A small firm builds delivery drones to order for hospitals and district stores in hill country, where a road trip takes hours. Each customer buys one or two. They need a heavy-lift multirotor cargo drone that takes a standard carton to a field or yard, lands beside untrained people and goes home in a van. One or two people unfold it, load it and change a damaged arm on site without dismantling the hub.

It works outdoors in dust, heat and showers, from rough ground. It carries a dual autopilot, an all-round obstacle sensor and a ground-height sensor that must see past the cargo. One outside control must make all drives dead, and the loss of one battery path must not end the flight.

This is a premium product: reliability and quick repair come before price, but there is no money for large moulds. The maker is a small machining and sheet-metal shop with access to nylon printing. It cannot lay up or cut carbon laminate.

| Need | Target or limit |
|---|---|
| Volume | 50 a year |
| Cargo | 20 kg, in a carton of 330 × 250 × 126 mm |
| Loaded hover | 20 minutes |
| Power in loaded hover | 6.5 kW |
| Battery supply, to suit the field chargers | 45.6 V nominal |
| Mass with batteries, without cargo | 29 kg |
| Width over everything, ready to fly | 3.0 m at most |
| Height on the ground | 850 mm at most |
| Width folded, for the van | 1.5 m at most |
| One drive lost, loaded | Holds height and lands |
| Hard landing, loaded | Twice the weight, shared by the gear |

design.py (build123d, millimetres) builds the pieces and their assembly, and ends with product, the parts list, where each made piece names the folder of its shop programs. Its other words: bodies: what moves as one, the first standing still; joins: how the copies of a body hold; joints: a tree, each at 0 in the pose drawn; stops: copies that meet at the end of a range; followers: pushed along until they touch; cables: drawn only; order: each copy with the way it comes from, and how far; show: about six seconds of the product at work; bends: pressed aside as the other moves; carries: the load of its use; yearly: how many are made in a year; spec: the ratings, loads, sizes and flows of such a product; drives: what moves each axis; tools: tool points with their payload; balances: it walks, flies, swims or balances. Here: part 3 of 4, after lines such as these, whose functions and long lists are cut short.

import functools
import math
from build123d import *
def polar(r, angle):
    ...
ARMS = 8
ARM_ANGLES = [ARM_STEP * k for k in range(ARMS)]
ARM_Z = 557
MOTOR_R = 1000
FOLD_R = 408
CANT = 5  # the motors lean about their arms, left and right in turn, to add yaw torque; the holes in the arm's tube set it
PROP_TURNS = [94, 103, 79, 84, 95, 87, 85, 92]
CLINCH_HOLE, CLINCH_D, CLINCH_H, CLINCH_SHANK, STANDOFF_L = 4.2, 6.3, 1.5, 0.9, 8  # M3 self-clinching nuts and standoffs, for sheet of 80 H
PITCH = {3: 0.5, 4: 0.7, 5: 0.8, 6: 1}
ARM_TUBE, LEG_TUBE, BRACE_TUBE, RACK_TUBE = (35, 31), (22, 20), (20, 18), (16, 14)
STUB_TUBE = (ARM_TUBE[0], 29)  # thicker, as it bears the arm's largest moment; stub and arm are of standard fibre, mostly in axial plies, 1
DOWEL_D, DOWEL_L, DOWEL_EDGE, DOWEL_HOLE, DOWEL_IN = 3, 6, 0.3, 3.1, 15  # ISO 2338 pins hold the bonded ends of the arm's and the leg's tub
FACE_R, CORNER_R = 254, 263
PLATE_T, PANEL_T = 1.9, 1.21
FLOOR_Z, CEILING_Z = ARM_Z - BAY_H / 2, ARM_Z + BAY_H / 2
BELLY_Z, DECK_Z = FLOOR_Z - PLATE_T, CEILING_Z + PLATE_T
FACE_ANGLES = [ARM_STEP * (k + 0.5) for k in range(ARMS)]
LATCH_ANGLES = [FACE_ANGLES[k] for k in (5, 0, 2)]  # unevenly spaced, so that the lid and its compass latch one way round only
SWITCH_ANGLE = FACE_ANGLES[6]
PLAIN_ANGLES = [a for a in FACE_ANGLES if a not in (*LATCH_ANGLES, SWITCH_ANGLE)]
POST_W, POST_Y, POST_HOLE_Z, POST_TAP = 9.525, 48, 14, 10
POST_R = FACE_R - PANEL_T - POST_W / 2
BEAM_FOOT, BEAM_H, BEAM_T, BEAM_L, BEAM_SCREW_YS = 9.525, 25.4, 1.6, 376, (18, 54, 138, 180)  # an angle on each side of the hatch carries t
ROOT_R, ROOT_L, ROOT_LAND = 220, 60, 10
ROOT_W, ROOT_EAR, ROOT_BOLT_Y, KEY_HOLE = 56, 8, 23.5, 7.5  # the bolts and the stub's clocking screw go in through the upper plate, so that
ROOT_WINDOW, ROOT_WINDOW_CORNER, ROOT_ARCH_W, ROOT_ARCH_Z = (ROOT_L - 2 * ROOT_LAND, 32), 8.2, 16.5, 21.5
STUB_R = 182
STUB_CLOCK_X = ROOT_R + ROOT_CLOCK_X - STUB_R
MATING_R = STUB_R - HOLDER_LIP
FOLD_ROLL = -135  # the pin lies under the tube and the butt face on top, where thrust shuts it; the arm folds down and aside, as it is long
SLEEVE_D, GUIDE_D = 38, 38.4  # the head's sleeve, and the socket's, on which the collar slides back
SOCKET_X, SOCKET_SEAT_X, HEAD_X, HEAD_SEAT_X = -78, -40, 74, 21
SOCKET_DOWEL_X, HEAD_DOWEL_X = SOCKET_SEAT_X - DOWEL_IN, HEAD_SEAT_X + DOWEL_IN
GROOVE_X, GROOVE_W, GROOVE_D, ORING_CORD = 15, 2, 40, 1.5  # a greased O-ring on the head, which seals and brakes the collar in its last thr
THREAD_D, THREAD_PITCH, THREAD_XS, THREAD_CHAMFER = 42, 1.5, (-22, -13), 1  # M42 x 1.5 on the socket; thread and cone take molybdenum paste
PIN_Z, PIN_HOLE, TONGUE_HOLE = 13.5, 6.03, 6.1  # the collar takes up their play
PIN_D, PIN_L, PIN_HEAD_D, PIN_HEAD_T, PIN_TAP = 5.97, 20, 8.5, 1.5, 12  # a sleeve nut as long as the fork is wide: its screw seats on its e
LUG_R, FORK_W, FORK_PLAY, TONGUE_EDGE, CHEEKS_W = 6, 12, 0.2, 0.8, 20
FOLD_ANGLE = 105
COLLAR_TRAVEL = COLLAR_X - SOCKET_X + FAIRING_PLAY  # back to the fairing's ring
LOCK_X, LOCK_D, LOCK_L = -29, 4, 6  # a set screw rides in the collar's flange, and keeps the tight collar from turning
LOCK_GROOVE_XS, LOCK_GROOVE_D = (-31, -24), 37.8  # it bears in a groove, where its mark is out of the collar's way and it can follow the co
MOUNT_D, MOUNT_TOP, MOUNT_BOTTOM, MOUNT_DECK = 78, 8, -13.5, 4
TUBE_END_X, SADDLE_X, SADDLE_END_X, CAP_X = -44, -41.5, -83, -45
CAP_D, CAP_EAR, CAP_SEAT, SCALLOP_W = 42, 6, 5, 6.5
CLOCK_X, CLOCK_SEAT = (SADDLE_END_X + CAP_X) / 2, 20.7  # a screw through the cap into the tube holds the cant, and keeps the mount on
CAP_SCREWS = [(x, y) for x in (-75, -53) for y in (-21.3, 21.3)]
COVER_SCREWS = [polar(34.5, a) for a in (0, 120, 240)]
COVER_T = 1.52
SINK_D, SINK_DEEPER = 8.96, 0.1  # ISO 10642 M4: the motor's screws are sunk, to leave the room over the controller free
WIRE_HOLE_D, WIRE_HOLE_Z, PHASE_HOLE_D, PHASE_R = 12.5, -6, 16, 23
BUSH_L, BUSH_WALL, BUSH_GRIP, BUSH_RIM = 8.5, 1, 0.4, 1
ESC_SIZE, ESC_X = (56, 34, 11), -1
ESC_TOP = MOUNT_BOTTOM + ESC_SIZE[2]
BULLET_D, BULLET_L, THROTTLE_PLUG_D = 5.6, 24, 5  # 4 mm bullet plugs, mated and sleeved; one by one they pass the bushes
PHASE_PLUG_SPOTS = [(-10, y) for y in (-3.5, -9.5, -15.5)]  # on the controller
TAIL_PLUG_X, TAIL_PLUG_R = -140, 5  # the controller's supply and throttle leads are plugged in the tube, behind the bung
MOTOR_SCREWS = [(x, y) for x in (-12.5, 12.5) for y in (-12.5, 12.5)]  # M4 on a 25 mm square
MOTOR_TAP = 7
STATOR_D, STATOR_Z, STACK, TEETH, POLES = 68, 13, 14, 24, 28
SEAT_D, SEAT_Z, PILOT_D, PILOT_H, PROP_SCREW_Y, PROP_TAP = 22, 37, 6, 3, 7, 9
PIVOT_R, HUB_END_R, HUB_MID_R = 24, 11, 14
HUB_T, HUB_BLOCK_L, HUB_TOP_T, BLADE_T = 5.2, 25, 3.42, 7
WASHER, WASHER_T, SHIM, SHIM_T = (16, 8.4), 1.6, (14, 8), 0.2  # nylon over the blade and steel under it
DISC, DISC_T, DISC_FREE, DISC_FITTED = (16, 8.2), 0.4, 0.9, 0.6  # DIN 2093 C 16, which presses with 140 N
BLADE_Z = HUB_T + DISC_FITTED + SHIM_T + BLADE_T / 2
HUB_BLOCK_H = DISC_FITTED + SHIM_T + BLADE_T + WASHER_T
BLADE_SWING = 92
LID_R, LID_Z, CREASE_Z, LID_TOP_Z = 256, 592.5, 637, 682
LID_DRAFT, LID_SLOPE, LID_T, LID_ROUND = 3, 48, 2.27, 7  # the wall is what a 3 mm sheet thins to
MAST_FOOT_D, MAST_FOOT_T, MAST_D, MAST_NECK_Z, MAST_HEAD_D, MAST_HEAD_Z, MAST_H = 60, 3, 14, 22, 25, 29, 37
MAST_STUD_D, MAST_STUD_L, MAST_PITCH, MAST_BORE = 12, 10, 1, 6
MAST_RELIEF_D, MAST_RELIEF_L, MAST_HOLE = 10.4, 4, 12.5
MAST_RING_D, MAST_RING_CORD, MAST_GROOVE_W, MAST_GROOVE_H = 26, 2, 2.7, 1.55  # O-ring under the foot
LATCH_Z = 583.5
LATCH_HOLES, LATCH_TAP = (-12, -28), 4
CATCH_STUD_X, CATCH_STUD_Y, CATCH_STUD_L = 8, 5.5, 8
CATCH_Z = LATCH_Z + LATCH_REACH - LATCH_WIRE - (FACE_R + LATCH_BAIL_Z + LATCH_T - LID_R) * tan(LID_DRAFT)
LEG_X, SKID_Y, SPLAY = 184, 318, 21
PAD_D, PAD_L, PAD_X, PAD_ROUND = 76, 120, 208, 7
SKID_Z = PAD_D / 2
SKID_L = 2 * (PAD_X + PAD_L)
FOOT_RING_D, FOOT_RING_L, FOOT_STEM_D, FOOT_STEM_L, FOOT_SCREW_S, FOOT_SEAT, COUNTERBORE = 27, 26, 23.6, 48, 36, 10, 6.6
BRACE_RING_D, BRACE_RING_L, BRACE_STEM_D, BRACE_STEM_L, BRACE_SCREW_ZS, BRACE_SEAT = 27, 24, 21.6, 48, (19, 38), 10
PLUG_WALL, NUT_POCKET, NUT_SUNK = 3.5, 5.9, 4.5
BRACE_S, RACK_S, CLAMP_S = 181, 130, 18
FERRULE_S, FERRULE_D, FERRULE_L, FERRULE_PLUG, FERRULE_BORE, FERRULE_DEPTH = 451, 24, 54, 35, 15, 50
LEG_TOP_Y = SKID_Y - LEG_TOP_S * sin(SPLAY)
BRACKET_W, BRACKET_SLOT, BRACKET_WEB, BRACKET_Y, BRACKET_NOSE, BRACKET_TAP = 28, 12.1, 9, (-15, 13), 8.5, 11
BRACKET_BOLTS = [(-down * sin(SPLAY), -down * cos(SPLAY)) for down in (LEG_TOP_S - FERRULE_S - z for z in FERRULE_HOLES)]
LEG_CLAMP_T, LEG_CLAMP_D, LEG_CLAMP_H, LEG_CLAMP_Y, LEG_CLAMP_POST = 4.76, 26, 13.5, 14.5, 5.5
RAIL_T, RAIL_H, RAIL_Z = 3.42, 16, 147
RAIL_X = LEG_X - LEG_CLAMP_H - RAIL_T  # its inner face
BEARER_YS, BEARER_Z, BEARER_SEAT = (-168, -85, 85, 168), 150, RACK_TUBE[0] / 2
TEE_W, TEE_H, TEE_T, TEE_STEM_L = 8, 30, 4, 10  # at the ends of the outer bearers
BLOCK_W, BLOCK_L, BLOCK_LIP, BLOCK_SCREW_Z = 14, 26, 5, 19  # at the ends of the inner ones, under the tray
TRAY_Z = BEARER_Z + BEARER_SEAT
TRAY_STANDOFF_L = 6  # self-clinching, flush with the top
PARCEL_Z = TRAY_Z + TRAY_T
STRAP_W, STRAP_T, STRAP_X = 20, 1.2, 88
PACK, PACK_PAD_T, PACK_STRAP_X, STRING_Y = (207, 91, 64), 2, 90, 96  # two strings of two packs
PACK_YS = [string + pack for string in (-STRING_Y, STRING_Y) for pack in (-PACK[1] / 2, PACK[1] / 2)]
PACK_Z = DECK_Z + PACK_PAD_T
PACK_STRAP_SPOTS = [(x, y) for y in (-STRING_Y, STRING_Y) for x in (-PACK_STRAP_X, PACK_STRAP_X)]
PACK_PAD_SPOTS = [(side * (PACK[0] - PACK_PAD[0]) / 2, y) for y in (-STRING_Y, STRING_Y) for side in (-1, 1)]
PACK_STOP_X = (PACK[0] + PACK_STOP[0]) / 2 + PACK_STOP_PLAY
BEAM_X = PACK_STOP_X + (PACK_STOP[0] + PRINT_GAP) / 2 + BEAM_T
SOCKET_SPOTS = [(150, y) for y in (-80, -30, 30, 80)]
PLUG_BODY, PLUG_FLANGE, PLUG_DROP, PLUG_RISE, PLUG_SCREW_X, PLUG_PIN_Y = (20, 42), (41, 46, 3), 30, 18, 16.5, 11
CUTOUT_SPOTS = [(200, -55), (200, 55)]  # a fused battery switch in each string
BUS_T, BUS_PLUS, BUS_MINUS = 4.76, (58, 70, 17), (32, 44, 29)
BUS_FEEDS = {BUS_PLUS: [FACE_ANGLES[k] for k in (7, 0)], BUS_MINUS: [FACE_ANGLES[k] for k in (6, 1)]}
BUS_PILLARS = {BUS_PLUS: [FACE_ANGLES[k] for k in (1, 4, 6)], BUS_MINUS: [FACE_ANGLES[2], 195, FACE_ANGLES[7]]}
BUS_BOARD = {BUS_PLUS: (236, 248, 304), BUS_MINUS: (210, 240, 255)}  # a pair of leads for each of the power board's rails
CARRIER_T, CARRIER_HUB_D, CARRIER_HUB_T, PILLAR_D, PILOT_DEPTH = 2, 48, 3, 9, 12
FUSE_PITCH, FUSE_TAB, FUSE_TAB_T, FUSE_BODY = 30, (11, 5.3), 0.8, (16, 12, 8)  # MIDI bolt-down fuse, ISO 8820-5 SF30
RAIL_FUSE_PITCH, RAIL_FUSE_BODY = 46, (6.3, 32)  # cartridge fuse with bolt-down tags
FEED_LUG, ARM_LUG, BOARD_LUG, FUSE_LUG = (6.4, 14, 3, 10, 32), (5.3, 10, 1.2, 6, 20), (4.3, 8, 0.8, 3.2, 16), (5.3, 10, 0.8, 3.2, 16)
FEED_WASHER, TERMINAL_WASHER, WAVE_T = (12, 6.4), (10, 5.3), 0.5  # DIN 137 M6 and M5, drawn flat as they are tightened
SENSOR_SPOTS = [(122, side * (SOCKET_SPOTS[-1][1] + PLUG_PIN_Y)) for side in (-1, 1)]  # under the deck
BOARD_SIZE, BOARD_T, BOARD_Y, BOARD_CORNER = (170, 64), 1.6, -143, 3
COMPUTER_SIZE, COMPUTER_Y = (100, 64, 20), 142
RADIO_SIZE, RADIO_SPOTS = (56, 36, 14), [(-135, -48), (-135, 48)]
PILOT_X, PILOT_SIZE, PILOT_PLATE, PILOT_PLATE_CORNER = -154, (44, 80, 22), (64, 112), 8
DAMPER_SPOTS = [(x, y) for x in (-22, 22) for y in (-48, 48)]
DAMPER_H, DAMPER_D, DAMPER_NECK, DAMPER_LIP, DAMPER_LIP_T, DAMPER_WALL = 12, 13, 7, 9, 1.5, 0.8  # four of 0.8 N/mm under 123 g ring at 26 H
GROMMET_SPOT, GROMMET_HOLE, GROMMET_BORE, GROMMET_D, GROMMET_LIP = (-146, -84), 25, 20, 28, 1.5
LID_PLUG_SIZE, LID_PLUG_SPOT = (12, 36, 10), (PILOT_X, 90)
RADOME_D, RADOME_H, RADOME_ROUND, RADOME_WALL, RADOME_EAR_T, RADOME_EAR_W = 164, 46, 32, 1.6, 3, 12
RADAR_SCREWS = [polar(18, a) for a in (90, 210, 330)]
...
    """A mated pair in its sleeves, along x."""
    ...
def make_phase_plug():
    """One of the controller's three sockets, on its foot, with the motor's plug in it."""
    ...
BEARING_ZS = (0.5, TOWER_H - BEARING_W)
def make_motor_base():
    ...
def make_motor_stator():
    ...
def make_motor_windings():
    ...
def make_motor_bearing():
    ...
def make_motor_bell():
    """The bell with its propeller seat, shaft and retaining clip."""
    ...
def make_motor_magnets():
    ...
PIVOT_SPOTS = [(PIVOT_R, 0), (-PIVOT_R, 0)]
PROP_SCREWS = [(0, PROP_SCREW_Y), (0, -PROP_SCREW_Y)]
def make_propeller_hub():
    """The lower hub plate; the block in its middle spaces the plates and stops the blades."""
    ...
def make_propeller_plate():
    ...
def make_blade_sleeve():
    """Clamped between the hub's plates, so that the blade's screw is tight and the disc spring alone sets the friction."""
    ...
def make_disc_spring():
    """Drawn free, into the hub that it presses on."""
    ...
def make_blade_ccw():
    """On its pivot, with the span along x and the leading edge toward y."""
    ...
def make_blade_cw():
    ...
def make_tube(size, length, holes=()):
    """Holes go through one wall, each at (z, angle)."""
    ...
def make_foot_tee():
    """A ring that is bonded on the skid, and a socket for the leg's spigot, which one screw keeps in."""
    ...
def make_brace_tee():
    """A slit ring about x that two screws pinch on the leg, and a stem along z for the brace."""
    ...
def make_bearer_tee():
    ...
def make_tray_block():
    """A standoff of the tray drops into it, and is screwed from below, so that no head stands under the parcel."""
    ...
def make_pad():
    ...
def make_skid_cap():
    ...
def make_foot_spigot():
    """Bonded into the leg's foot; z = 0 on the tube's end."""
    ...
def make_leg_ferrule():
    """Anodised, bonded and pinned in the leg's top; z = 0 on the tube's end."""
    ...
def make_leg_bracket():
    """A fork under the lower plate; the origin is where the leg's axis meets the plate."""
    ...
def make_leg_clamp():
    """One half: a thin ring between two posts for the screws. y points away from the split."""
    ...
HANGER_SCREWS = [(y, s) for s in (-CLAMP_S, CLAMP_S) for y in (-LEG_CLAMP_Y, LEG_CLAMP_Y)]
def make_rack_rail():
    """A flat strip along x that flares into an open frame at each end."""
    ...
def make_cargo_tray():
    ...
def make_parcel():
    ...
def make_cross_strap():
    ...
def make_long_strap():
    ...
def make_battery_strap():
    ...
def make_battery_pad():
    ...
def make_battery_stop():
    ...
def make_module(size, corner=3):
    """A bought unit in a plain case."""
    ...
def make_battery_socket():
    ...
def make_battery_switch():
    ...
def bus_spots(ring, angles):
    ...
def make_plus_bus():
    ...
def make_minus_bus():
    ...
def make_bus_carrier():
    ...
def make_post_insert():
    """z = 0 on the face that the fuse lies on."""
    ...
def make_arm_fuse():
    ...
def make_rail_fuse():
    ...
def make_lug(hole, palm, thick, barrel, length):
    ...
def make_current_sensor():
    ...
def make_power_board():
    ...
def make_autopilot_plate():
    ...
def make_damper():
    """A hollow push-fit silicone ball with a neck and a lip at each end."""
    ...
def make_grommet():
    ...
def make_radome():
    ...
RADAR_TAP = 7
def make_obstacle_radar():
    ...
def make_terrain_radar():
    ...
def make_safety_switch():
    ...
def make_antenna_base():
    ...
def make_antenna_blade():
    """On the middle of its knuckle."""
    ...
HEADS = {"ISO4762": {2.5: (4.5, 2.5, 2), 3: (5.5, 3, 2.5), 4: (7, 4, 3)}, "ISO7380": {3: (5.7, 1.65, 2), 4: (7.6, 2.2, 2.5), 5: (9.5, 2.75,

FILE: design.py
def make_screw(standard, d, length):
    across, high, key = HEADS[standard][d]
    crown = [(0.9 * high, across), (high, 0.9 * across)] if standard == "ISO4762" else [(0.15 * high, across), (0.6 * high, 0.8 * across), (high, 0.5 * across)]
    with BuildPart() as screw:
        revolve(along_z([(-length, 0), (-length, 0.77 * d), (0.12 * d - length, d), (0, d), (0, across), *crown, (high, 0)]), Axis.Z)
        with BuildSketch(Plane.XY.offset(high)):
            RegularPolygon(key / 2, 6, major_radius=False)
        extrude(amount=-0.55 * high, mode=Mode.SUBTRACT)
    return screw.part


def make_motor_screw():
    """ISO 10642 M4 x 10; z = 0 on its top."""
    with BuildPart() as screw:
        revolve(along_z([(-10, 0), (-10, 3.2), (-9.6, 4), ((4 - SINK_D) / 2, 4), (0, SINK_D), (0, 0)]), Axis.Z)
        with BuildSketch():
            RegularPolygon(2.5 / 2, 6, major_radius=False)
        extrude(amount=-1.5, mode=Mode.SUBTRACT)
    return screw.part


def make_lock_screw():
    """ISO 4026; z = 0 on its top."""
    with BuildPart() as screw:
        Cylinder(LOCK_D / 2, LOCK_L, align=TOP)
        chamfer(screw.edges().sort_by(Axis.Z)[0], 0.12 * LOCK_D)
        with BuildSketch():
            RegularPolygon(LOCK_D / 4, 6, major_radius=False)
        extrude(amount=-2.3, mode=Mode.SUBTRACT)
    return screw.part


def make_nut(d, flats, high, insert=0):
    with BuildPart() as nut:
        with BuildSketch():
            RegularPolygon(flats / 2, 6, major_radius=False)
        extrude(amount=high)
        if insert:
            Cylinder(0.47 * flats, high + insert, align=BOTTOM)
        Cylinder(d / 2, high + insert, align=BOTTOM, mode=Mode.SUBTRACT)
    return nut.part


def make_dowel(length):
    with BuildPart() as dowel:
        Cylinder(DOWEL_D / 2, length, align=BOTTOM)
        chamfer(dowel.edges().filter_by(GeomType.CIRCLE), DOWEL_EDGE)
    return dowel.part


def make_clinch_nut():
    with BuildPart() as nut:
        revolve(along_z([(-CLINCH_SHANK, 3), (-CLINCH_SHANK, CLINCH_HOLE), (0, CLINCH_HOLE), (0, CLINCH_D), (CLINCH_H, CLINCH_D), (CLINCH_H, 3)]), Axis.Z)
    return nut.part


# ---------------------------------------------------------------- places
OVER = Rot(180, 0, 0)
Z_TO_X, Z_TO_Y = Rot(0, 90, 0), Rot(-90, 0, 0)
Z_TO_MINUS_X, Z_TO_MINUS_Y = Rot(0, -90, 0), Rot(90, 0, 0)


def on(places, *moves):
    """Each of the moves, from each of the places."""
    return [place * move for place in places for move in moves]


def level(spots, z, turn=Location()):
    return [Pos(x, y, z) * turn for x, y in spots]

def on_wall(angles):
    """The middle of a wall panel's inner face: x along it, y up, z outward."""
    return [Rot(0, 0, a) * Location(Plane.YZ.offset(FACE_R - PANEL_T).shift_origin((FACE_R - PANEL_T, 0, ARM_Z))) for a in angles]


ARM_PLACES = [Rot(0, 0, a) * Pos(0, 0, ARM_Z) for a in ARM_ANGLES]
FOLDS = on(ARM_PLACES, Pos(FOLD_R))
HINGES = on(FOLDS, Rot(FOLD_ROLL, 0, 0))
LOCKS = on(FOLDS, Pos(LOCK_X, 0, -LOCK_GROOVE_D / 2 - LOCK_L) * OVER)
MATINGS = on(ARM_PLACES, Pos(MATING_R))
ARM_TUBES = [fold * Pos(HEAD_SEAT_X) * Z_TO_X * Rot(0, 0, 0 if k % 2 else 180) for k, fold in enumerate(FOLDS)]  # turned over, the same tube gives the other cant
MOUNTS = [arm * Pos(MOTOR_R) * Rot(CANT if k % 2 else -CANT, 0, 0) for k, arm in enumerate(ARM_PLACES)]
MOTORS = on(MOUNTS, Pos(0, 0, MOUNT_TOP))
LEAD_CLOCKS = (210, 330, 90)  # plus, minus and throttle, round the axis of the arm's bundle
TAIL_PLUGS = [Pos(TAIL_PLUG_X, *polar(TAIL_PLUG_R, clock)) * Pos(0, 0, WIRE_HOLE_Z) for clock in LEAD_CLOCKS]
ROTORS = [motor * Rot(0, 0, turn) for motor, turn in zip(MOTORS, PROP_TURNS)]
PROP_HUBS = on(ROTORS, Pos(0, 0, SEAT_Z))
PROP_TOP = HUB_T + HUB_BLOCK_H + HUB_TOP_T
BLADES = on(PROP_HUBS, *[Rot(0, 0, a) * Pos(PIVOT_R, 0, BLADE_Z) for a in (0, 180)])
ROOTS = on(ARM_PLACES, Pos(ROOT_R))
DOWELS = [*on(FOLDS, Pos(SOCKET_DOWEL_X, 0, 0.1 - GUIDE_D / 2)), *on(FOLDS, Pos(HEAD_DOWEL_X, 0, 0.1 - SLEEVE_D / 2))]
LATCHES = [Rot(0, 0, a) * Location(Plane((FACE_R, 0, LATCH_Z), x_dir=(0, 0, 1), z_dir=(1, 0, 0))) for a in LATCH_ANGLES]
CATCHES = [on_skirt(a, CATCH_Z) for a in LATCH_ANGLES]
SIDES = [Rot(0, 0, 0), Rot(0, 0, 180)]
PACK_STOPS = on(SIDES, *[Pos(PACK_STOP_X, y, DECK_Z + BEAM_T) for y in (-STRING_Y, STRING_Y)])
SKIDS = on(SIDES, Pos(0, -SKID_Y, SKID_Z))
LEGS = on(SKIDS, *[Pos(x) * Rot(-SPLAY, 0, 0) for x in (-LEG_X, LEG_X)])  # z up the leg, y inboard
BRACKETS = on(SIDES, *[Pos(x, -LEG_TOP_Y, BELLY_Z) for x in (-LEG_X, LEG_X)])
BRACE_TEES = [leg * Pos(0, 0, BRACE_S) * (Z_TO_MINUS_X if k % 2 else Z_TO_X) for k, leg in enumerate(LEGS)]
BEARER_ENDS = [Location(Plane((side * RAIL_X, y, BEARER_Z), x_dir=(0, -side, 0), z_dir=(-side, 0, 0))) for y in BEARER_YS for side in (-1, 1)]  # y up, z along the bearer
BEARER_TEES, TRAY_BLOCKS = BEARER_ENDS[:2] + BEARER_ENDS[6:], BEARER_ENDS[2:6]
RAILS = on(SIDES[::-1], Location(Plane.YZ.offset(RAIL_X).shift_origin((RAIL_X, 0, RAIL_Z))))
HANGERS = [leg * Pos(0, 0, RACK_S) * Rot(0, 0, 90 if k % 2 else -90) for k, leg in enumerate(LEGS)]  # y toward the rail
SKID_ENDS = on(SKIDS, Z_TO_MINUS_X, Z_TO_X)
ANTENNAS = on(SIDES, *level(ANTENNA_SPOTS[:2], BELLY_Z))
PADDLES = [base * Pos(0, 0, -KNUCKLE_Z) * Rot(-lean, 0, 0) for base, lean in zip(ANTENNAS, 2 * ANTENNA_LEANS)]
PLUS_TAPS, MINUS_TAPS, PLUS_BOARD, MINUS_BOARD, PLUS_FEEDS, MINUS_FEEDS = (
    [Rot(0, 0, a) * Pos((ring[0] + ring[1]) / 2, 0, FLOOR_Z + ring[2] + BUS_T) for a in angles[ring]]
    for angles in (dict.fromkeys(BUS_FEEDS, ARM_ANGLES), BUS_BOARD, BUS_FEEDS) for ring in (BUS_PLUS, BUS_MINUS))
ARM_POSTS, RAIL_POSTS = on(PLUS_TAPS, Pos(FUSE_PITCH)), on(PLUS_BOARD, Pos(RAIL_FUSE_PITCH))
ARM_LUGS, FUSE_LUGS = [*on(ARM_POSTS, Pos(0, 0, FUSE_TAB_T)), *MINUS_TAPS], on(RAIL_POSTS, Pos(0, 0, FUSE_TAB_T))
TERMINALS = [*on(ARM_LUGS, Pos(0, 0, ARM_LUG[2])), *on(FUSE_LUGS, Pos(0, 0, FUSE_LUG[2])), *on(PLUS_TAPS + PLUS_BOARD, Pos(0, 0, FUSE_TAB_T))]
FEED_LUGS = [*(Pos(tap.position) for tap in PLUS_FEEDS), *MINUS_FEEDS]  # the plus lugs point to the sockets
BOARD_LUGS = MINUS_BOARD
BOARD_Z = BELLY_Z + STANDOFF_L
PILOT_Z = DECK_Z + DAMPER_H + PLATE_T

STUB_L = FOLD_R + SOCKET_SEAT_X - STUB_R
ARM_L = MOTOR_R + TUBE_END_X - FOLD_R - HEAD_SEAT_X
LEG_L = FERRULE_S - FOOT_STEM_L
BRACE_L = 2 * (LEG_X - BRACE_STEM_L)
TUBES = {"Stub tube": (STUB_TUBE, STUB_L, [(STUB_CLOCK_X, 180), (STUB_L - DOWEL_IN, 0)]),
         "Arm tube": (ARM_TUBE, ARM_L, [(DOWEL_IN, 0), (DOWEL_IN, 180), *((ARM_L + CLOCK_X - TUBE_END_X, a) for a in (180 + CANT, -CANT))]),
         "Leg tube": (LEG_TUBE, LEG_L, [(LEG_L - DOWEL_IN, a) for a in (0, 180)]), "Skid tube": (LEG_TUBE, SKID_L, []), "Brace tube": (BRACE_TUBE, BRACE_L, []),
         "Bearer tube": (RACK_TUBE, 2 * (RAIL_X - BLOCK_L), []), "Outer bearer tube": (RACK_TUBE, 2 * (RAIL_X - TEE_STEM_L), [])}
# A screw is locked by a nylon-insert nut, by the nylon that it taps, or else by medium threadlocker, as are the plain nuts; the threadlocker is no piece
SCREWS = {"Root bolt": ("ISO4762", 4, 16), "Root screw": ("ISO4762", 4, 10), "Lower post screw": ("ISO7380", 3, 10), "Upper post screw": ("ISO4762", 3, 10), "Panel screw": ("ISO7380", 3, 8),
          "Latch screw": ("ISO7380", 3, 6), "Foot screw": ("ISO7380", 3, 8), "Cap screw": ("ISO4762", 3, 12), "Cover screw": ("ISO7380", 3, 6),
          "Hub screw": ("ISO7380", 4, 25), "Blade screw": ("ISO7380", 5, 18), "Bracket screw": ("ISO7380", 4, 10), "Leg bolt": ("ISO7380", 4, 35), "Tee screw": ("ISO7380", 3, 20),
          "Tray screw": ("ISO7380", 3, 16), "Hanger screw": ("ISO4762", 2.5, 35), "Terminal screw": ("ISO7380", 5, 10), "Bus screw": ("TAPPING", 2.9, 13), "Radar screw": ("ISO7380", 3, 10),
          "Altimeter screw": ("ISO7380", 3, 8), "Radome screw": ("ISO7380", 3, 8), "Board screw": ("ISO7380", 3, 6), "Deck screw": ("ISO7380", 3, 8), "Fold screw": ("ISO7380", 4, 10),
          "Clock screw": ("ISO7380", 3, 5), "Pillar bolt": ("ISO4762", 4, 75), "Feed screw": ("ISO7380", 6, 10), "Board lug screw": ("ISO7380", 4, 6), "Guide screw": ("TAPPING", 2.9, 13),
          "Stop screw": ("TAPPING", 2.9, 13), "Rail screw": ("TAPPING", 2.9, 16), "Backer screw": ("ISO7380", 3, 8), "Stub screw": ("ISO4762", 3, 8), "Stand screw": ("TAPPING", 2.9, 13),
          "Beam screw": ("ISO7380", 3, 6)}

if __name__ == "__main__":
    def each(places, piece):
        return [piece.moved(place) for place in places]

    tube = {name: make_tube(*size) for name, size in TUBES.items()}
    screw = {name: make_screw(*size) for name, size in SCREWS.items()}
    m3_nut, m4_nut = make_nut(3, 5.5, 2.4, 1.6), make_nut(4, 7, 3.2, 1.8)
    assembly = Compound(children=[
        Pos(0, 0, BELLY_Z) * make_lower_plate(),  # Lower plate-1
        Pos(0, 0, CEILING_Z) * make_upper_plate(),  # Upper plate-1
        *each(level(RADOME_SCREWS, FLOOR_Z), make_clinch_nut()),  # Belly nut
        *each(level(DECK_NUTS, CEILING_Z, OVER), make_clinch_nut()),  # Deck nut
        *each([Rot(0, 0, a) * Pos(POST_R, side * POST_Y, ARM_Z) for a in FACE_ANGLES for side in (-1, 1)], make_post()),  # Post
        *each(level(POST_SPOTS, BELLY_Z, OVER), screw["Lower post screw"]),  # Lower post screw
        *each(level(POST_SPOTS, DECK_Z), screw["Upper post screw"]),  # Upper post screw
        *each(on_wall(PLAIN_ANGLES), make_wall_panel()),  # Wall panel
        *each(on_wall(LATCH_ANGLES), make_latch_panel()),  # Latch panel
        *each(on_wall([SWITCH_ANGLE]), make_switch_panel()),  # Switch panel
        *each(on(on_wall(FACE_ANGLES), *level([(x, y) for x in (-POST_Y, POST_Y) for y in (-POST_HOLE_Z, POST_HOLE_Z)], PANEL_T)), screw["Panel screw"]),  # Panel screw
        *each(on(ROOTS, OVER), make_root_saddle()),  # Root saddle
        *each(ROOTS, make_root_cap()),  # Root cap
        *each(level(ROOT_BOLT_SPOTS, ARM_Z + ROOT_EAR), screw["Root bolt"]),  # Root bolt
        *each(level(ROOT_FOOT_SPOTS, BELLY_Z, OVER) + level(ROOT_FOOT_SPOTS, DECK_Z), screw["Root screw"]),  # Root screw
        *each(on(ARM_PLACES, Pos(STUB_R) * Z_TO_X), tube["Stub tube"]),  # Stub tube
        *each(level(ROOT_CLOCK_SPOTS, ARM_Z + ROOT_ARCH_Z), screw["Stub screw"]),  # Stub screw
        *each(on(ARM_PLACES, Pos(STUB_R)), make_plug_holder()),  # Plug holder
        *each(MATINGS, make_arm_plug()),  # Arm plug
        *each(MATINGS, make_arm_socket()),  # Arm socket
        *each(MATINGS, make_socket_stand()),  # Socket stand
        *each(level(STAND_SCREW_SPOTS, BELLY_Z, OVER), screw["Stand screw"]),  # Stand screw
        *each(on(ARM_PLACES, Pos(CORNER_R)), make_fairing()),  # Fairing
        *each(HINGES, make_fold_socket()),  # Fold socket
        *each(on(FOLDS, Pos(GROOVE_X) * Z_TO_X), make_o_ring(GROOVE_D, ORING_CORD)),  # Collar O-ring
        *each(on(HINGES, Pos(0, CHEEKS_W / 2, PIN_Z) * Z_TO_Y), make_fold_pin()),  # Fold pin
        *each(on(HINGES, Pos(0, -CHEEKS_W / 2, PIN_Z) * Z_TO_MINUS_Y), screw["Fold screw"]),  # Fold screw
        *each(HINGES, make_fold_head()),  # Fold head
        *each(FOLDS, make_collar()),  # Collar
        *each(LOCKS, make_lock_screw()),  # Lock screw
        *each(ARM_TUBES, tube["Arm tube"]),  # Arm tube
        *each(DOWELS, make_dowel(DOWEL_L)),  # Tube pin
        *each(on(MOUNTS, Pos(TUBE_END_X) * Z_TO_MINUS_X), make_tube_bung()),  # Tube bung
        *each(MOUNTS, make_motor_mount()),  # Motor mount
        *each([*on(MOUNTS, Pos(TUBE_END_X, 0, WIRE_HOLE_Z) * Z_TO_X), Pos(*ALTIMETER_WAY, FLOOR_Z) * OVER], make_bush(WIRE_HOLE_D, BUSH_L)),  # Cable bush
        *each(on(MOUNTS, Pos(0, PHASE_R, MOUNT_TOP - MOUNT_DECK)), make_bush(PHASE_HOLE_D, MOUNT_DECK)),  # Phase bush
        *each(MOUNTS, make_mount_cap()),  # Mount cap
        *each(on(MOUNTS, *level(CAP_SCREWS, CAP_SEAT)), screw["Cap screw"]),  # Cap screw
        *each(on(MOUNTS, Pos(CLOCK_X, 0, CLOCK_SEAT)), screw["Clock screw"]),  # Clock screw
        *each(on(MOUNTS, Pos(0, 0, MOUNT_BOTTOM - COVER_T)), make_mount_cover()),  # Mount cover
        *each(on(MOUNTS, *level(COVER_SCREWS, MOUNT_BOTTOM - COVER_T, OVER)), screw["Cover screw"]),  # Cover screw
        *each(on(MOUNTS, Pos(ESC_X, 0, MOUNT_BOTTOM)), make_module(ESC_SIZE)),  # Speed controller
        *each(on(MOUNTS, *level(PHASE_PLUG_SPOTS, ESC_TOP + BULLET_D / 2)), make_phase_plug()),  # Phase plug
        *each(on(MOUNTS, *TAIL_PLUGS[:2]), make_inline_plug(BULLET_D)),  # Supply plug
        *each(on(MOUNTS, TAIL_PLUGS[2]), make_inline_plug(THROTTLE_PLUG_D)),  # Throttle plug
        *each(on(MOUNTS, *level(MOTOR_SCREWS, MOUNT_TOP - MOUNT_DECK + SINK_DEEPER, OVER)), make_motor_screw()),  # Motor screw
        *each(MOTORS, make_motor_base()),  # Motor base
        *each(on(MOTORS, Pos(0, 0, STATOR_Z)), make_motor_stator()),  # Motor stator
        *each(on(MOTORS, Pos(0, 0, STATOR_Z)), make_motor_windings()),  # Motor windings
        *each(on(MOTORS, *[Pos(0, 0, z) for z in BEARING_ZS]), make_motor_bearing()),  # Motor bearing
        *each(ROTORS, make_motor_bell()),  # Motor bell
        *each(on(ROTORS, Pos(0, 0, STATOR_Z)), make_motor_magnets()),  # Motor magnets
        *each(PROP_HUBS, make_propeller_hub()),  # Propeller hub
        *each(on(PROP_HUBS, Pos(0, 0, HUB_T + HUB_BLOCK_H)), make_propeller_plate()),  # Propeller plate
        *each(on(PROP_HUBS, *level(PROP_SCREWS, PROP_TOP)), screw["Hub screw"]),  # Hub screw
        *each(on(PROP_HUBS, *level(PIVOT_SPOTS, PROP_TOP)), screw["Blade screw"]),  # Blade screw
        *each(on(PROP_HUBS, *level(PIVOT_SPOTS, HUB_T)), make_blade_sleeve()),  # Blade sleeve
        *each(on(PROP_HUBS, *level(PIVOT_SPOTS, HUB_T + DISC_FITTED - DISC_FREE)), make_disc_spring()),  # Disc spring
        *each(on(BLADES, Pos(0, 0, -BLADE_T / 2 - SHIM_T)), make_tube(SHIM, SHIM_T)),  # Blade shim
        *each(on(BLADES, Pos(0, 0, BLADE_T / 2)), make_tube(WASHER, WASHER_T)),  # Blade washer
        *each([place for k, place in enumerate(BLADES) if k // 2 % 2 == 0], make_blade_cw()),  # Blade CW
        *each([place for k, place in enumerate(BLADES) if k // 2 % 2 == 1], make_blade_ccw()),  # Blade CCW
        Pos(0, 0, LID_Z) * make_lid(),  # Lid-1
        Pos(0, 0, LID_Z) * make_lid_seal(),  # Lid seal-1
        Pos(0, 0, LID_TOP_Z) * make_antenna_mast(),  # Antenna mast-1
        Pos(0, 0, LID_TOP_Z + MAST_GROOVE_H / 2) * make_o_ring(MAST_RING_D, MAST_RING_CORD),  # Mast O-ring-1
        Pos(0, 0, LID_TOP_Z - LID_T) * OVER * make_nut(MAST_STUD_D, 18, 6),  # Mast nut-1
        Pos(0, 0, LID_TOP_Z + MAST_H) * make_positioning_antenna(),  # Positioning antenna-1
        *each(CATCHES, make_catch_plate()),  # Catch plate
        *each(on(CATCHES, Pos(0, 0, -LID_T - PANEL_T)), make_catch_backer()),  # Catch backer
        *each(on(CATCHES, *level(BACKER_SCREWS, 0)), screw["Backer screw"]),  # Backer screw
        *each(on(CATCHES, *level(CATCH_STUDS + BACKER_SCREWS, -LID_T - PANEL_T, OVER)), m3_nut),  # Catch nut
        *each(level(GUIDE_SPOTS, DECK_Z), make_lid_guide()),  # Lid guide
        *each(level(GUIDE_SPOTS, CEILING_Z, OVER), screw["Guide screw"]),  # Guide screw
        Pos(*LID_PLUG_SPOT, DECK_Z) * make_module(LID_PLUG_SIZE),  # Lid connector-1
        *each(LATCHES, make_latch_base()),  # Latch base
        *each(LATCHES, make_latch_lever()),  # Latch lever
        *each(LATCHES, make_latch_bail()),  # Latch bail
        *each(on(LATCHES, *[Pos(x, 0, -PANEL_T) * OVER for x in LATCH_HOLES]), screw["Latch screw"]),  # Latch screw
        *each(BRACKETS, make_leg_bracket()),  # Leg bracket
        *each(level(LEG_SCREW_SPOTS, FLOOR_Z), screw["Bracket screw"]),  # Bracket screw
        *each(level(PILLAR_SPOTS, ARM_Z), make_leg_pillar()),  # Leg pillar
        *each(level(PILLAR_BOLT_SPOTS, DECK_Z), screw["Pillar bolt"]),  # Pillar bolt
        *each(on(LEGS, Pos(0, 0, FERRULE_S)), make_leg_ferrule()),  # Leg ferrule
        *each(on(LEGS, Pos(-LEG_TUBE[0] / 2, 0, FERRULE_S - DOWEL_IN) * Z_TO_X), make_dowel(LEG_TUBE[0])),  # Leg pin
        *each(on(BRACKETS, *[Pos(-BRACKET_W / 2, y, z) * Z_TO_MINUS_X for y, z in BRACKET_BOLTS]), screw["Leg bolt"]),  # Leg bolt
        *each(on(BRACKETS, *[Pos(BRACKET_W / 2, y, z) * Z_TO_X for y, z in BRACKET_BOLTS]), m4_nut),  # Leg nut
        *each(on(LEGS, Pos(0, 0, FOOT_STEM_L)), tube["Leg tube"]),  # Leg tube
        *each(on(LEGS, Pos(0, 0, FOOT_STEM_L)), make_foot_spigot()),  # Foot spigot
        *each(on(LEGS, Pos(0, -FOOT_SEAT, FOOT_SCREW_S) * Z_TO_MINUS_Y), screw["Foot screw"]),  # Foot screw
        *each(LEGS, make_foot_tee()),  # Foot tee
        *each(on(SKIDS, Pos(-SKID_L / 2) * Z_TO_X), tube["Skid tube"]),  # Skid tube
        *each(on(SKID_ENDS, Pos(0, 0, PAD_X)), make_pad()),  # Pad
        *each(on(SKID_ENDS, Pos(0, 0, SKID_L / 2)), make_skid_cap()),  # Skid cap
        *each(BRACE_TEES, make_brace_tee()),  # Brace tee
        *each(on(BRACE_TEES[::2], Pos(0, 0, BRACE_STEM_L)), tube["Brace tube"]),  # Brace tube
        *each(on(BRACE_TEES, *[Pos(0, -BRACE_SEAT, z) * Z_TO_MINUS_Y for z in BRACE_SCREW_ZS]), screw["Tee screw"]),  # Tee screw
        *each(on(BRACE_TEES, *[Pos(0, BRACE_SEAT - NUT_SUNK, z) * Z_TO_Y for z in BRACE_SCREW_ZS]), m3_nut),  # Tee nut
        *each(on(HANGERS, *[Pos(0, 0, s - LEG_CLAMP_T / 2) * Rot(0, 0, a) for a in (0, 180) for s in (-CLAMP_S, CLAMP_S)]), make_leg_clamp()),  # Leg clamp
        *each(on(HANGERS, *[Pos(x, -LEG_CLAMP_H, z) * Z_TO_MINUS_Y for x, z in HANGER_SCREWS]), screw["Hanger screw"]),  # Hanger screw
        *each(on(HANGERS, *[Pos(x, LEG_CLAMP_H + RAIL_T, z) * Z_TO_Y for x, z in HANGER_SCREWS]), make_nut(2.5, 5, 2, 0.75)),  # Hanger nut
        *each(RAILS, make_rack_rail()),  # Rack rail
        *each(BEARER_TEES, make_bearer_tee()),  # Bearer tee
        *each(TRAY_BLOCKS, make_tray_block()),  # Tray block
        *each(on(BEARER_ENDS, Pos(0, RAIL_Z - BEARER_Z, -RAIL_T) * OVER), screw["Rail screw"]),  # Rail screw
        *each(on(TRAY_BLOCKS[::2], Pos(0, 0, BLOCK_L)), tube["Bearer tube"]),  # Bearer tube
        *each(on(BEARER_TEES[::2], Pos(0, 0, TEE_STEM_L)), tube["Outer bearer tube"]),  # Outer bearer tube
        Pos(0, 0, TRAY_Z) * make_cargo_tray(),  # Cargo tray-1
        *each(level(TRAY_SCREWS, BEARER_Z - BEARER_SEAT, OVER), screw["Tray screw"]),  # Tray screw
        Pos(0, 0, PARCEL_Z) * make_parcel(),  # Parcel-1
        *each([Pos(x, 0, PARCEL_Z) * Rot(0, 0, 90) for x in (-STRAP_X, STRAP_X)], make_cross_strap()),  # Cross strap
        Pos(0, 0, PARCEL_Z) * make_long_strap(),  # Long strap-1
        *each(level(PACK_PAD_SPOTS, DECK_Z), make_battery_pad()),  # Battery pad
        *each(on(SIDES, Pos(-BEAM_X, 0, DECK_Z)), make_deck_beam()),  # Deck beam
        *each(level(BEAM_SCREWS, DECK_Z + BEAM_T), screw["Beam screw"]),  # Beam screw
        *each(PACK_STOPS, make_battery_stop()),  # Battery stop
        *each(level(PACK_STOP_SCREWS, CEILING_Z, OVER), screw["Stop screw"]),  # Stop screw
        *each(level([(0, y) for y in PACK_YS], PACK_Z), make_module(PACK, 5)),  # Battery
        *each(level(PACK_STRAP_SPOTS, PACK_Z, Rot(0, 0, 90)), make_battery_strap()),  # Battery strap
        *each(level(SOCKET_SPOTS, DECK_Z), make_battery_socket()),  # Battery socket
        *each(level(SOCKET_SPOTS, DECK_Z + PLUG_FLANGE[2]), make_module((*PLUG_BODY, PLUG_RISE))),  # Battery plug
        *each(level(CUTOUT_SPOTS, DECK_Z), make_battery_switch()),  # Battery switch

        *each(level(DECK_SCREWS, DECK_Z + PLUG_FLANGE[2]), screw["Deck screw"]),  # Deck screw
        Pos(0, 0, FLOOR_Z) * make_bus_carrier(),  # Bus carrier-1
        Pos(0, 0, FLOOR_Z + BUS_PLUS[2]) * make_plus_bus(),  # Plus bus-1
        Pos(0, 0, FLOOR_Z + BUS_MINUS[2]) * make_minus_bus(),  # Minus bus-1
        *each([place for ring in (BUS_PLUS, BUS_MINUS) for place in level(bus_spots(ring, BUS_PILLARS[ring]), FLOOR_Z + ring[2] + BUS_T)], screw["Bus screw"]),  # Bus screw
        *each(ARM_POSTS + RAIL_POSTS, make_post_insert()),  # Post insert
        *each(PLUS_TAPS, make_arm_fuse()),  # Arm fuse
        *each(PLUS_BOARD, make_rail_fuse()),  # Rail fuse
        *each(ARM_LUGS, make_lug(*ARM_LUG)),  # Cable lug
        *each(FUSE_LUGS, make_lug(*FUSE_LUG)),  # Fuse lug
        *each(TERMINALS, make_tube(TERMINAL_WASHER, WAVE_T)),  # Terminal washer
        *each(on(TERMINALS, Pos(0, 0, WAVE_T)), screw["Terminal screw"]),  # Terminal screw
        *each(FEED_LUGS, make_lug(*FEED_LUG)),  # Feed lug
        *each(on(FEED_LUGS, Pos(0, 0, FEED_LUG[2])), make_tube(FEED_WASHER, WAVE_T)),  # Feed washer
        *each(on(FEED_LUGS, Pos(0, 0, FEED_LUG[2] + WAVE_T)), screw["Feed screw"]),  # Feed screw
        *each(BOARD_LUGS, make_lug(*BOARD_LUG)),  # Board lug
        *each(on(BOARD_LUGS, Pos(0, 0, BOARD_LUG[2])), screw["Board lug screw"]),  # Board lug screw
        *each(level(SENSOR_SPOTS, CEILING_Z), make_current_sensor()),  # Current sensor
        Pos(0, BOARD_Y, BOARD_Z) * make_power_board(),  # Power board-1
        *each(level(BOARD_SCREWS, BELLY_Z), make_tube((CLINCH_HOLE, 3), STANDOFF_L)),  # Board standoff
        *each(level(BOARD_SCREWS, BOARD_Z + BOARD_T), screw["Board screw"]),  # Board screw
        Pos(0, COMPUTER_Y, FLOOR_Z) * make_module(COMPUTER_SIZE),  # Computer-1
        Pos(*RADIO_SPOTS[0], FLOOR_Z) * make_module(RADIO_SIZE),  # Data radio-1
        Pos(*RADIO_SPOTS[1], FLOOR_Z) * make_module(RADIO_SIZE),  # Control receiver-1
        *each(level(shifted((PILOT_X, 0), DAMPER_SPOTS), DECK_Z), make_damper()),  # Damper
        Pos(PILOT_X, 0, PILOT_Z - PLATE_T) * make_autopilot_plate(),  # Autopilot plate-1
        Pos(PILOT_X, 0, PILOT_Z) * make_module(PILOT_SIZE),  # Autopilot-1
        Pos(*GROMMET_SPOT, CEILING_Z) * make_grommet(),  # Grommet-1
        Pos(0, 0, BELLY_Z) * make_obstacle_radar(),  # Obstacle radar-1
        *each(level(RADAR_SCREWS, FLOOR_Z + CARRIER_HUB_T), screw["Radar screw"]),  # Radar screw
        Pos(0, 0, BELLY_Z) * make_radome(),  # Radome-1
        *each(level(RADOME_SCREWS, BELLY_Z - RADOME_EAR_T, OVER), screw["Radome screw"]),  # Radome screw
        *each(level(TRAY_STANDOFFS, PARCEL_Z, OVER), make_tube((CLINCH_HOLE, 3), TRAY_STANDOFF_L)),  # Tray standoff
        Pos(*ALTIMETER_SPOT, ALTIMETER_Z) * make_terrain_radar(),  # Terrain radar-1
        *each(level(ALTIMETER_SCREWS, ALTIMETER_Z - ALTIMETER_EAR_T, OVER), screw["Altimeter screw"]),  # Altimeter screw
        *each(on(on_wall([SWITCH_ANGLE]), Pos(0, 0, PANEL_T)), make_safety_switch()),  # Safety switch
        *each(on(on_wall([SWITCH_ANGLE]), OVER), make_nut(SWITCH_D, 25, 3)),  # Switch nut
        *each(ANTENNAS, make_antenna_base()),  # Antenna base
        *each(PADDLES, make_antenna_blade()),  # Antenna blade
        *each(level(ANTENNA_SPOTS, FLOOR_Z), make_nut(ANTENNA_STUD, 10, 3)),  # Antenna nut
    ])


# ---------------------------------------------------------------- product
def made(name, material, finish, **more):
    return {name: {"folder": name.lower().replace(" ", "_"), "material": material, "finish": finish, **more}}


def bought(name, what, material, finish, grams, **more):
    return {name: {"bought": what, "material": material, "finish": finish, "grams": grams, **more}}


def thread(d, start, end, male=False, pitch=None):
    return {"male": male, "d": d, "pitch": pitch or PITCH[d], "from": list(start), "to": list(end)}


def tapped(d, spots, z, depth):
    return [thread(d, (x, y, z), (x, y, z + depth)) for x, y in spots]


def carbon_tube(name, size, length, holes):
    grams = round(1.55e-3 * math.pi / 4 * (size[0] ** 2 - size[1] ** 2) * length)
    return bought(name, f"roll-wrapped carbon fibre tube {size[0]} x {size[1]}, {length:.0f} long{', jig-drilled' if holes else ''}", "carbon fibre", "#2b2d33 plastic", grams)


AL7075, AL6061, AL5052 = "aluminium 7075-T6", "aluminium 6061-T6", "aluminium 5052-H32"
BLACK, NYLON = "black anodised", "black plastic"
MOTOR = "brushless outrunner motor 6814, 140 KV, 12S 52.2 V, 56 A, 2500 W"
LATCH = "toggle latch 60 x 20, wire bail, zinc steel, 500 N"
PLUG = "anti-spark battery plug and panel socket QS12, 2 poles, keyed, 250 A, 500 A peak"
ARM_CONNECTOR = "XT90 (2+2), keyed, two poles of 45 A, 90 A peak, and two signal pins"
ESC = "sensorless brushless speed controller, potted, 14S 60 V, 60 A, 80 A peak, with a timed current limit, 4 mm gold bullet plugs of 70 A and a throttle plug"
ANTENNA = "blade antenna 95 mm with knuckle and bulkhead stud"
LID_PAINT = "#d3e3c6 paint"
BRIGHT_SCREWS = ("Tee screw", "Foot screw", "Latch screw", "Leg bolt", "Terminal screw", "Feed screw", "Board lug screw", "Fold screw", "Clock screw", "Rail screw")
SCREW_FINISH = {**dict.fromkeys(BRIGHT_SCREWS, "stainless steel"), "Backer screw": LID_PAINT}

PIECES = {
    **made("Lower plate", AL6061, BLACK), **made("Upper plate", AL6061, BLACK), **made("Autopilot plate", AL7075, BLACK),
    **made("Wall panel", AL5052, BLACK), **made("Latch panel", AL5052, BLACK), **made("Switch panel", AL5052, BLACK),
    **made("Post", AL6061, BLACK), **made("Root saddle", AL7075, BLACK), **made("Root cap", AL7075, BLACK),
    **made("Fairing", "PA12", NYLON),
    **made("Fold socket", AL7075, BLACK, threads=[thread(THREAD_D, *((x, 0, 0) for x in THREAD_XS), True, THREAD_PITCH)]), **made("Fold head", AL7075, BLACK),
    **made("Collar", AL6061, "#9c2630 anodised", threads=[thread(THREAD_D, *((x, 0, 0) for x in THREAD_XS[::-1]), False, THREAD_PITCH)]),
    **made("Motor mount", AL7075, BLACK), **made("Mount cap", AL7075, BLACK), **made("Mount cover", AL5052, BLACK),
    **made("Propeller hub", AL7075, BLACK), **made("Propeller plate", AL7075, BLACK), **made("Blade sleeve", "stainless steel 303", "stainless steel"),
    **made("Lid", "ASA", LID_PAINT), **made("Antenna mast", "PA12", NYLON, threads=[thread(MAST_STUD_D, (0, 0, -MAST_STUD_L), (0, 0, -MAST_RELIEF_L), True, MAST_PITCH)]),
    **made("Leg bracket", AL6061, BLACK), **made("Leg ferrule", AL6061, "#c9ccd0 anodised"), **made("Foot spigot", AL6061, BLACK), **made("Leg clamp", AL6061, BLACK),
    **made("Foot tee", "PA12", NYLON), **made("Brace tee", "PA12", NYLON), **made("Bearer tee", "PA12", NYLON), **made("Tray block", "PA12", NYLON),
    **made("Pad", "foam", "#303032 rubber"), **made("Skid cap", "PA12", "#454547 plastic"), **made("Cargo tray", AL6061, BLACK),
    **made("Battery pad", "foam", "dark grey rubber"), **made("Bus carrier", "PA12", "white plastic"), **made("Plus bus", "copper", "tin"), **made("Minus bus", "copper", "tin"),
    **made("Power board", "FR4", "green plastic"), **made("Radome", "PA12", NYLON), **made("Leg pillar", AL6061, BLACK), **made("Rack rail", AL7075, BLACK),
    **made("Catch backer", AL5052, BLACK), **made("Lid guide", "PA12", NYLON), **made("Battery stop", "PA12", NYLON), **made("Deck beam", AL6061, BLACK),
    **made("Plug holder", "PA12", NYLON), **made("Socket stand", "PA12", NYLON), **made("Tube bung", "foam", "black rubber"), **made("Post insert", "brass C360", "tin"),
    **{name: entry for tube_name, sizes in TUBES.items() for name, entry in carbon_tube(tube_name, *sizes).items()},
    **{name: {"bought": f"{standard} {'' if standard == 'TAPPING' else 'M'}{d}x{length}", "finish": SCREW_FINISH.get(name, "blackened steel")} for name, (standard, d, length) in SCREWS.items()},
    **{name: {"bought": "ISO10511 M3"} for name in ("Catch nut", "Tee nut")}, "Hanger nut": {"bought": "ISO10511 M2.5", "finish": "blackened steel"},
    "Leg nut": {"bought": "ISO10511 M4"}, "Mast nut": {"bought": "ISO4035 M12x1"}, "Antenna nut": {"bought": "ISO4035 M6x0.75"},
    "Belly nut": {"bought": "CLINCH M3"}, "Deck nut": {"bought": "CLINCH M3"}, "Board standoff": {"bought": f"STANDOFF M3x{STANDOFF_L}"},
    "Collar O-ring": {"bought": f"ORING {GROOVE_D}x{ORING_CORD}"}, "Mast O-ring": {"bought": f"ORING {MAST_RING_D}x{MAST_RING_CORD}"},
    "Blade washer": {"bought": "NYLON M8"}, "Feed washer": {"bought": "DIN137 M6"}, "Tube pin": {"bought": f"ISO2338 {DOWEL_D}x{DOWEL_L}"},
    "Terminal washer": {"bought": "DIN137 M5"}, "Tray standoff": {"bought": f"STANDOFF M3x{TRAY_STANDOFF_L}"}, "Leg pin": {"bought": f"ISO2338 {DOWEL_D}x{LEG_TUBE[0]}", "finish": "stainless steel"},
    "Lock screw": {"bought": f"ISO4026 M{LOCK_D}x{LOCK_L}", "finish": "stainless steel"}, "Motor screw": {"bought": "ISO10642 M4x10", "finish": "blackened steel"},
    **bought("Disc spring", "disc spring DIN 2093 C, 16 x 8.2 x 0.4, 154 N", "stainless spring steel 301", "stainless steel", 0.47, flexible=True),
    **bought("Blade shim", "shim ring 8 x 14 x 0.2, steel, DIN 988", "stainless steel", "stainless steel", 0.16),
    **bought("Fold pin", "sleeve nut M4, ground shank 6 f7 x 20, flat head with hexagon socket, stainless steel 17-4 PH", "stainless steel", "stainless steel", 3.7,
             threads=[thread(4, (0, 0, -PIN_L), (0, 0, PIN_TAP - PIN_L))]),
    **bought("Motor base", MOTOR, "aluminium 7075", BLACK, 75, threads=tapped(4, MOTOR_SCREWS, 0, MOTOR_TAP)),
    **bought("Motor stator", MOTOR, "electrical steel", "#4d6b35 paint", 150), **bought("Motor windings", MOTOR, "copper", "copper", 105),
    **bought("Motor bearing", MOTOR, "bearing steel", "steel", 7), **bought("Motor magnets", MOTOR, "neodymium", "nickel", 45),
    **bought("Motor bell", MOTOR, "aluminium and steel", BLACK, 130, threads=tapped(4, PROP_SCREWS, SEAT_Z, -PROP_TAP)),
    **bought("Speed controller", ESC, "potted board", NYLON, 60), **bought("Phase plug", ESC, "PA6 and brass", NYLON, 3),
    **bought("Supply plug", ESC, "PA6 and brass", NYLON, 3), **bought("Throttle plug", ESC, "PA6 and brass", NYLON, 0.7),
    **bought("Arm plug", f"cable plug {ARM_CONNECTOR}", "PA6 and brass", "#e0b020 plastic", 7), **bought("Arm socket", f"cable socket {ARM_CONNECTOR}", "PA6 and brass", "#e0b020 plastic", 8),
    **bought("Blade CW", "folding propeller blade 28 x 9.2 inch, clockwise, carbon fibre", "carbon fibre", "#585c68 plastic", 52),
    **bought("Blade CCW", "folding propeller blade 28 x 9.2 inch, anticlockwise, carbon fibre", "carbon fibre", "#585c68 plastic", 52),
    **bought("Lid seal", "U-section edge seal 9 x 5, firm closed-cell EPDM sponge ASTM D1056 2A3, 1670 long", "foam", "black rubber", 30),
    **bought("Positioning antenna", "GNSS antenna and compass puck 56 mm, 5 V", "plastic", NYLON, 35),
    **bought("Latch base", LATCH, "zinc steel", "zinc steel", 4.6, threads=tapped(3, [(x, 0) for x in LATCH_HOLES], 0, LATCH_TAP)),
    **bought("Latch lever", LATCH, "zinc steel", "zinc steel", 6.6), **bought("Latch bail", LATCH, "zinc steel", "zinc steel", 3.1),
    **bought("Catch plate", "hooked keeper 12 x 20 with two M3 studs, for a wire bail, zinc steel, 500 N", "zinc steel", "zinc steel", 3,
             threads=[thread(3, (x, y, 0), (x, y, -CATCH_STUD_L), True) for x, y in CATCH_STUDS]),
    **bought("Parcel", "corrugated carton 330 x 250 x 126", "card", "#c9a564 paint", 280, prop=True),
    **bought("Cross strap", "hook-and-loop webbing strap 20 x 900", "fabric", "black fabric", 16), **bought("Long strap", "hook-and-loop webbing strap 20 x 1050", "fabric", "black fabric", 19),
    **bought("Battery strap", "hook-and-loop webbing strap 20 x 600", "fabric", "black fabric", 11),
    **bought("Battery", "lithium polymer battery pack 6S 22.8 V 25 Ah 10C, with protection board and thermistor", "lithium polymer", "#27364f plastic", 2750),
    **bought("Battery socket", PLUG, "PA6 and brass", "#e0b020 plastic", 48), **bought("Battery plug", PLUG, "PA6 and brass", "#e0b020 plastic", 34),
    **bought("Battery switch", "solid-state battery switch with soft start, 60 V, 250 A, 500 A peak, 2 kA for 10 ms without tripping, with a 250 A fuse under its cap", "aluminium, PA6 and copper", NYLON, 130),
    **bought("Arm fuse", "MIDI bolt-down fuse M5, 70 A 70 V, breaks 2.5 kA", "PA6 and copper", "brown plastic", 4),
    **bought("Rail fuse", "ceramic cartridge fuse 6.3 x 32 with M5 tags, 3.15 A 250 V DC, breaks 10 kA", "ceramic and copper", "white plastic", 4),
    **bought("Cable lug", "crimp cable lug M5 for 4 mm2, tinned copper", "copper", "tin", 2), **bought("Feed lug", "crimp cable lug M6 for 25 mm2, tinned copper", "copper", "tin", 12),
    **bought("Board lug", "crimp cable lug M4 for 0.5 mm2, tinned copper", "copper", "tin", 0.7), **bought("Fuse lug", "crimp cable lug M5 for 0.5 mm2, tinned copper", "copper", "tin", 0.8),
    **bought("Lid connector", "latching inline plug and socket, 8 poles, keyed, 5 V 1 A", "PA6 and brass", NYLON, 5),
    **bought("Current sensor", "Hall current sensor 300 A, 5 V, 12 mm window", "plastic", "blue plastic", 22),
    **bought("Computer", "embedded computer in a finned case, 12 V 10 W", "aluminium", "aluminium", 170),
    **bought("Data radio", "telemetry radio modem, two antenna ports, 5 V 3 W", "aluminium", "aluminium", 35),
    **bought("Control receiver", "radio control receiver, two antenna ports, 5 V 0.5 W", "plastic", NYLON, 20),
    **bought("Autopilot", "dual redundant autopilot with inertial sensors and barometers, two 5 V inputs, 3 W", "aluminium", "#d9701e paint", 85),
    **bought("Damper", "hollow push-fit vibration damper ball 13 mm, silicone, 30 Shore A, 0.8 N/mm", "silicone", "#3aa0c8 rubber", 0.8),
    **bought("Cable bush", "flanged cable bush for a 12.5 mm hole, bore 10.5, silicone", "silicone", "black rubber", 0.4),
    **bought("Phase bush", "flanged cable bush for a 16 mm hole, bore 14, silicone", "silicone", "black rubber", 0.4),
    **bought("Grommet", "rubber grommet for a 25 mm hole, bore 20", "rubber", "black rubber", 1.5),
    **bought("Obstacle radar", "360 degree obstacle radar, 12 V 5 W, CAN", "plastic", "white plastic", 190, threads=tapped(3, RADAR_SCREWS, 0, -RADAR_TAP)),
    **bought("Terrain radar", "radar altimeter, 12 V 2 W, CAN", "plastic", NYLON, 60),
    **bought("Safety switch", "latching push switch 22 mm, red 40 mm cap, two poles, gold contacts, 60 V 1 A", "plastic", "#d8261c plastic", 24, threads=[thread(SWITCH_D, (0, 0, 0), (0, 0, -SWITCH_L / 2), True, 1)]),
    **bought("Switch nut", "panel nut M22 x 1", "brass", "nickel", 4, threads=[thread(SWITCH_D, (0, 0, 0), (0, 0, 3), False, 1)]),
    **bought("Antenna base", ANTENNA, "brass", "blackened steel", 5, threads=[thread(ANTENNA_STUD, (0, 0, 0), (0, 0, ANTENNA_STUD_L), True, ANTENNA_PITCH)]),
    **bought("Antenna blade", ANTENNA, "plastic", "#34363e plastic", 14),
}


def copy(name, k=0):
    return f"{name}-{k + 1}"


def copies(name, count, k=0):
    """The k-th set of so many copies."""
    return [copy(name, k * count + i) for i in range(count)]


def point(place, x=0, y=0, z=0):
    return [round(v, 3) for v in (place * Pos(x, y, z)).position]


def way(place, x=0, y=0, z=0):
    return [round(v, 5) for v in ((place * Pos(x, y, z)).position - place.position).normalized()]


def blades(k):
    return copies("Blade CCW" if k % 2 else "Blade CW", 2, k // 2)


def fairing(k):
    return copy("Fairing", k)


def motor_fixed(k):
    return [copy("Motor base", k), copy("Motor stator", k), copy("Motor windings", k), *copies("Motor bearing", 2, k)]


def controller(k):
    return [copy("Speed controller", k), *copies("Phase plug", 3, k), *copies("Supply plug", 2, k), copy("Throttle plug", k)]


def blades_in(k):
    """The rotor across its arm, and both blades swung toward the hub."""
    return {f"rotor {k + 1}": (90 - PROP_TURNS[k]) * (1 if k % 2 else -1), f"blade {k + 1}a": BLADE_STOWED, f"blade {k + 1}b": -BLADE_STOWED}


def panel(angle):
    return "Switch panel-1" if angle == SWITCH_ANGLE else copy("Latch panel", LATCH_ANGLES.index(angle)) if angle in LATCH_ANGLES else copy("Wall panel", PLAIN_ANGLES.index(angle))


UP, DOWN = [0, 0, 1], [0, 0, -1]
COLLAR_OFF, BLADE_STOWED = round(360 * COLLAR_TRAVEL / THREAD_PITCH), 82
LOCK_OFF, LOCK_OUT = 360, 360 * math.ceil(LOCK_L / PITCH[LOCK_D])  # one turn frees the collar
LEVER_OPEN, BAIL_OPEN, LID_DIP = 130, 145, -0.5  # the lid dips into its seal as a lever goes over centre
BODIES, JOINTS, STOPS, FOLLOWERS, DRIVES, JOINS = {"frame": ["Lower plate-1"]}, [], [], [], [], []

for k in range(ARMS):
    n, fold = k + 1, HINGES[k]
    socket_pin, head_pin = copies("Tube pin", 2 * ARMS)[k::ARMS]
    BODIES[f"arm {n}"] = [*(copy(name, k) for name in ("Fold head", "Collar O-ring", "Arm tube", "Tube bung", "Motor mount", "Mount cap", "Clock screw", "Mount cover", "Cable bush", "Phase bush")),
                          head_pin, *copies("Cap screw", 4, k), *copies("Cover screw", 3, k), *copies("Motor screw", 4, k), *controller(k), *motor_fixed(k)]
    BODIES[f"collar {n}"], BODIES[f"lock {n}"] = [copy("Collar", k)], [copy("Lock screw", k)]
    unlocked = {f"lock {n}": LOCK_OFF}
    BODIES[f"rotor {n}"] = [*(copy(name, k) for name in ("Motor bell", "Motor magnets", "Propeller hub", "Propeller plate")),
                            *copies("Hub screw", 2, k), *(item for name in ("Blade screw", "Blade sleeve", "Blade washer", "Blade shim", "Disc spring") for item in copies(name, 2, k))]
    JOINTS += [{"name": f"fold {n}", "type": "hinge", "on": "frame", "moves": f"arm {n}", "at": point(fold, z=PIN_Z), "axis": way(fold, y=-1), "range": [0, FOLD_ANGLE],
                "after": {**unlocked, f"collar {n}": COLLAR_OFF, **blades_in(k)}, "holds_by": [copy("Collar", k), copy("Fold head", k)]},  # unlocked, the arm is lowered by hand and hangs
               {"name": f"collar {n}", "type": "screw", "on": "frame", "moves": f"collar {n}", "at": point(fold), "axis": way(fold, x=-1), "pitch": THREAD_PITCH, "range": [0, COLLAR_OFF],
                "after": unlocked, "holds_by": [copy("Lock screw", k), copy("Fold socket", k)]},  # it is captive on the socket; after six turns it is off its thread and slides, and need not turn on
               {"name": f"lock {n}", "type": "screw", "on": f"collar {n}", "moves": f"lock {n}", "at": point(LOCKS[k]), "axis": DOWN, "pitch": PITCH[LOCK_D], "range": [0, LOCK_OUT],
                "comes_out": True},  # a nylon patch on its thread keeps it
               {"name": f"rotor {n}", "type": "hinge", "on": f"arm {n}", "moves": f"rotor {n}", "at": point(MOTORS[k]), "axis": way(MOTORS[k], z=1 if k % 2 else -1)}]
    STOPS += [{"joint": f"fold {n}", "at": at, "between": [copy("Fold head", k), copy("Fold socket", k)]} for at in (0, FOLD_ANGLE)]
    STOPS += [{"joint": f"collar {n}", "at": at, "between": [copy("Collar", k), stop]} for at, stop in ((0, copy("Fold head", k)), (COLLAR_OFF, fairing(k)))]
    STOPS += [{"joint": f"lock {n}", "at": 0, "between": [copy("Lock screw", k), copy("Fold socket", k)]}]
    DRIVES += [{"joint": f"rotor {n}", "by": [copy("Motor stator", k), copy("Motor bell", k)], "rated": 2.3, "peak": 3.8, "speed": 4400 * 6}]  # 56 A at 140 rpm a volt
    for i, blade in enumerate(blades(k)):
        name, pivot = f"blade {n}{'ab'[i]}", BLADES[2 * k + i]
        BODIES[name] = [blade]
        JOINTS += [{"name": name, "type": "hinge", "on": f"rotor {n}", "moves": name, "at": point(pivot), "axis": way(pivot, z=1), "range": [-BLADE_SWING, BLADE_SWING],
                    "holds_by": [copy("Blade washer", 2 * k + i), blade]}]  # pressed together by the disc spring
        STOPS += [{"joint": name, "at": at, "between": [blade, copy("Propeller hub", k)]} for at in (-BLADE_SWING, BLADE_SWING)]
    stub = copy("Stub tube", k)
    JOINS += [[fairing(k), stub, "glue"], [copy("Fold socket", k), stub, "glue"], [copy("Fold head", k), copy("Arm tube", k), "glue"],
              *([pin, copy(name, k), "glue"] for pin, name in ((socket_pin, "Fold socket"), (head_pin, "Fold head"))),
              [copy("Plug holder", k), stub, "glue"], [copy("Arm plug", k), copy("Plug holder", k), "glue"], [copy("Arm socket", k), copy("Socket stand", k), "glue"],
              [copy("Tube bung", k), copy("Arm tube", k), "press"], [copy("Mount cap", k), copy("Arm tube", k), "clamp"], [copy("Motor mount", k), copy("Arm tube", k), "clamp"],
              [copy("Speed controller", k), copy("Mount cover", k), "glue"],  # heat-conducting tape
              *([copy(bush, k), copy("Motor mount", k), "press"] for bush in ("Cable bush", "Phase bush")), *([clamp, stub, "clamp"] for clamp in (copy("Root saddle", k), copy("Root cap", k)))]

BODIES["lid"] = ["Lid-1", "Lid seal-1", "Antenna mast-1", "Mast O-ring-1", "Mast nut-1", "Positioning antenna-1",
                 *(item for name, count in (("Catch plate", 1), ("Catch backer", 1), ("Backer screw", 2), ("Catch nut", 4)) for item in copies(name, count * len(LATCHES)))]
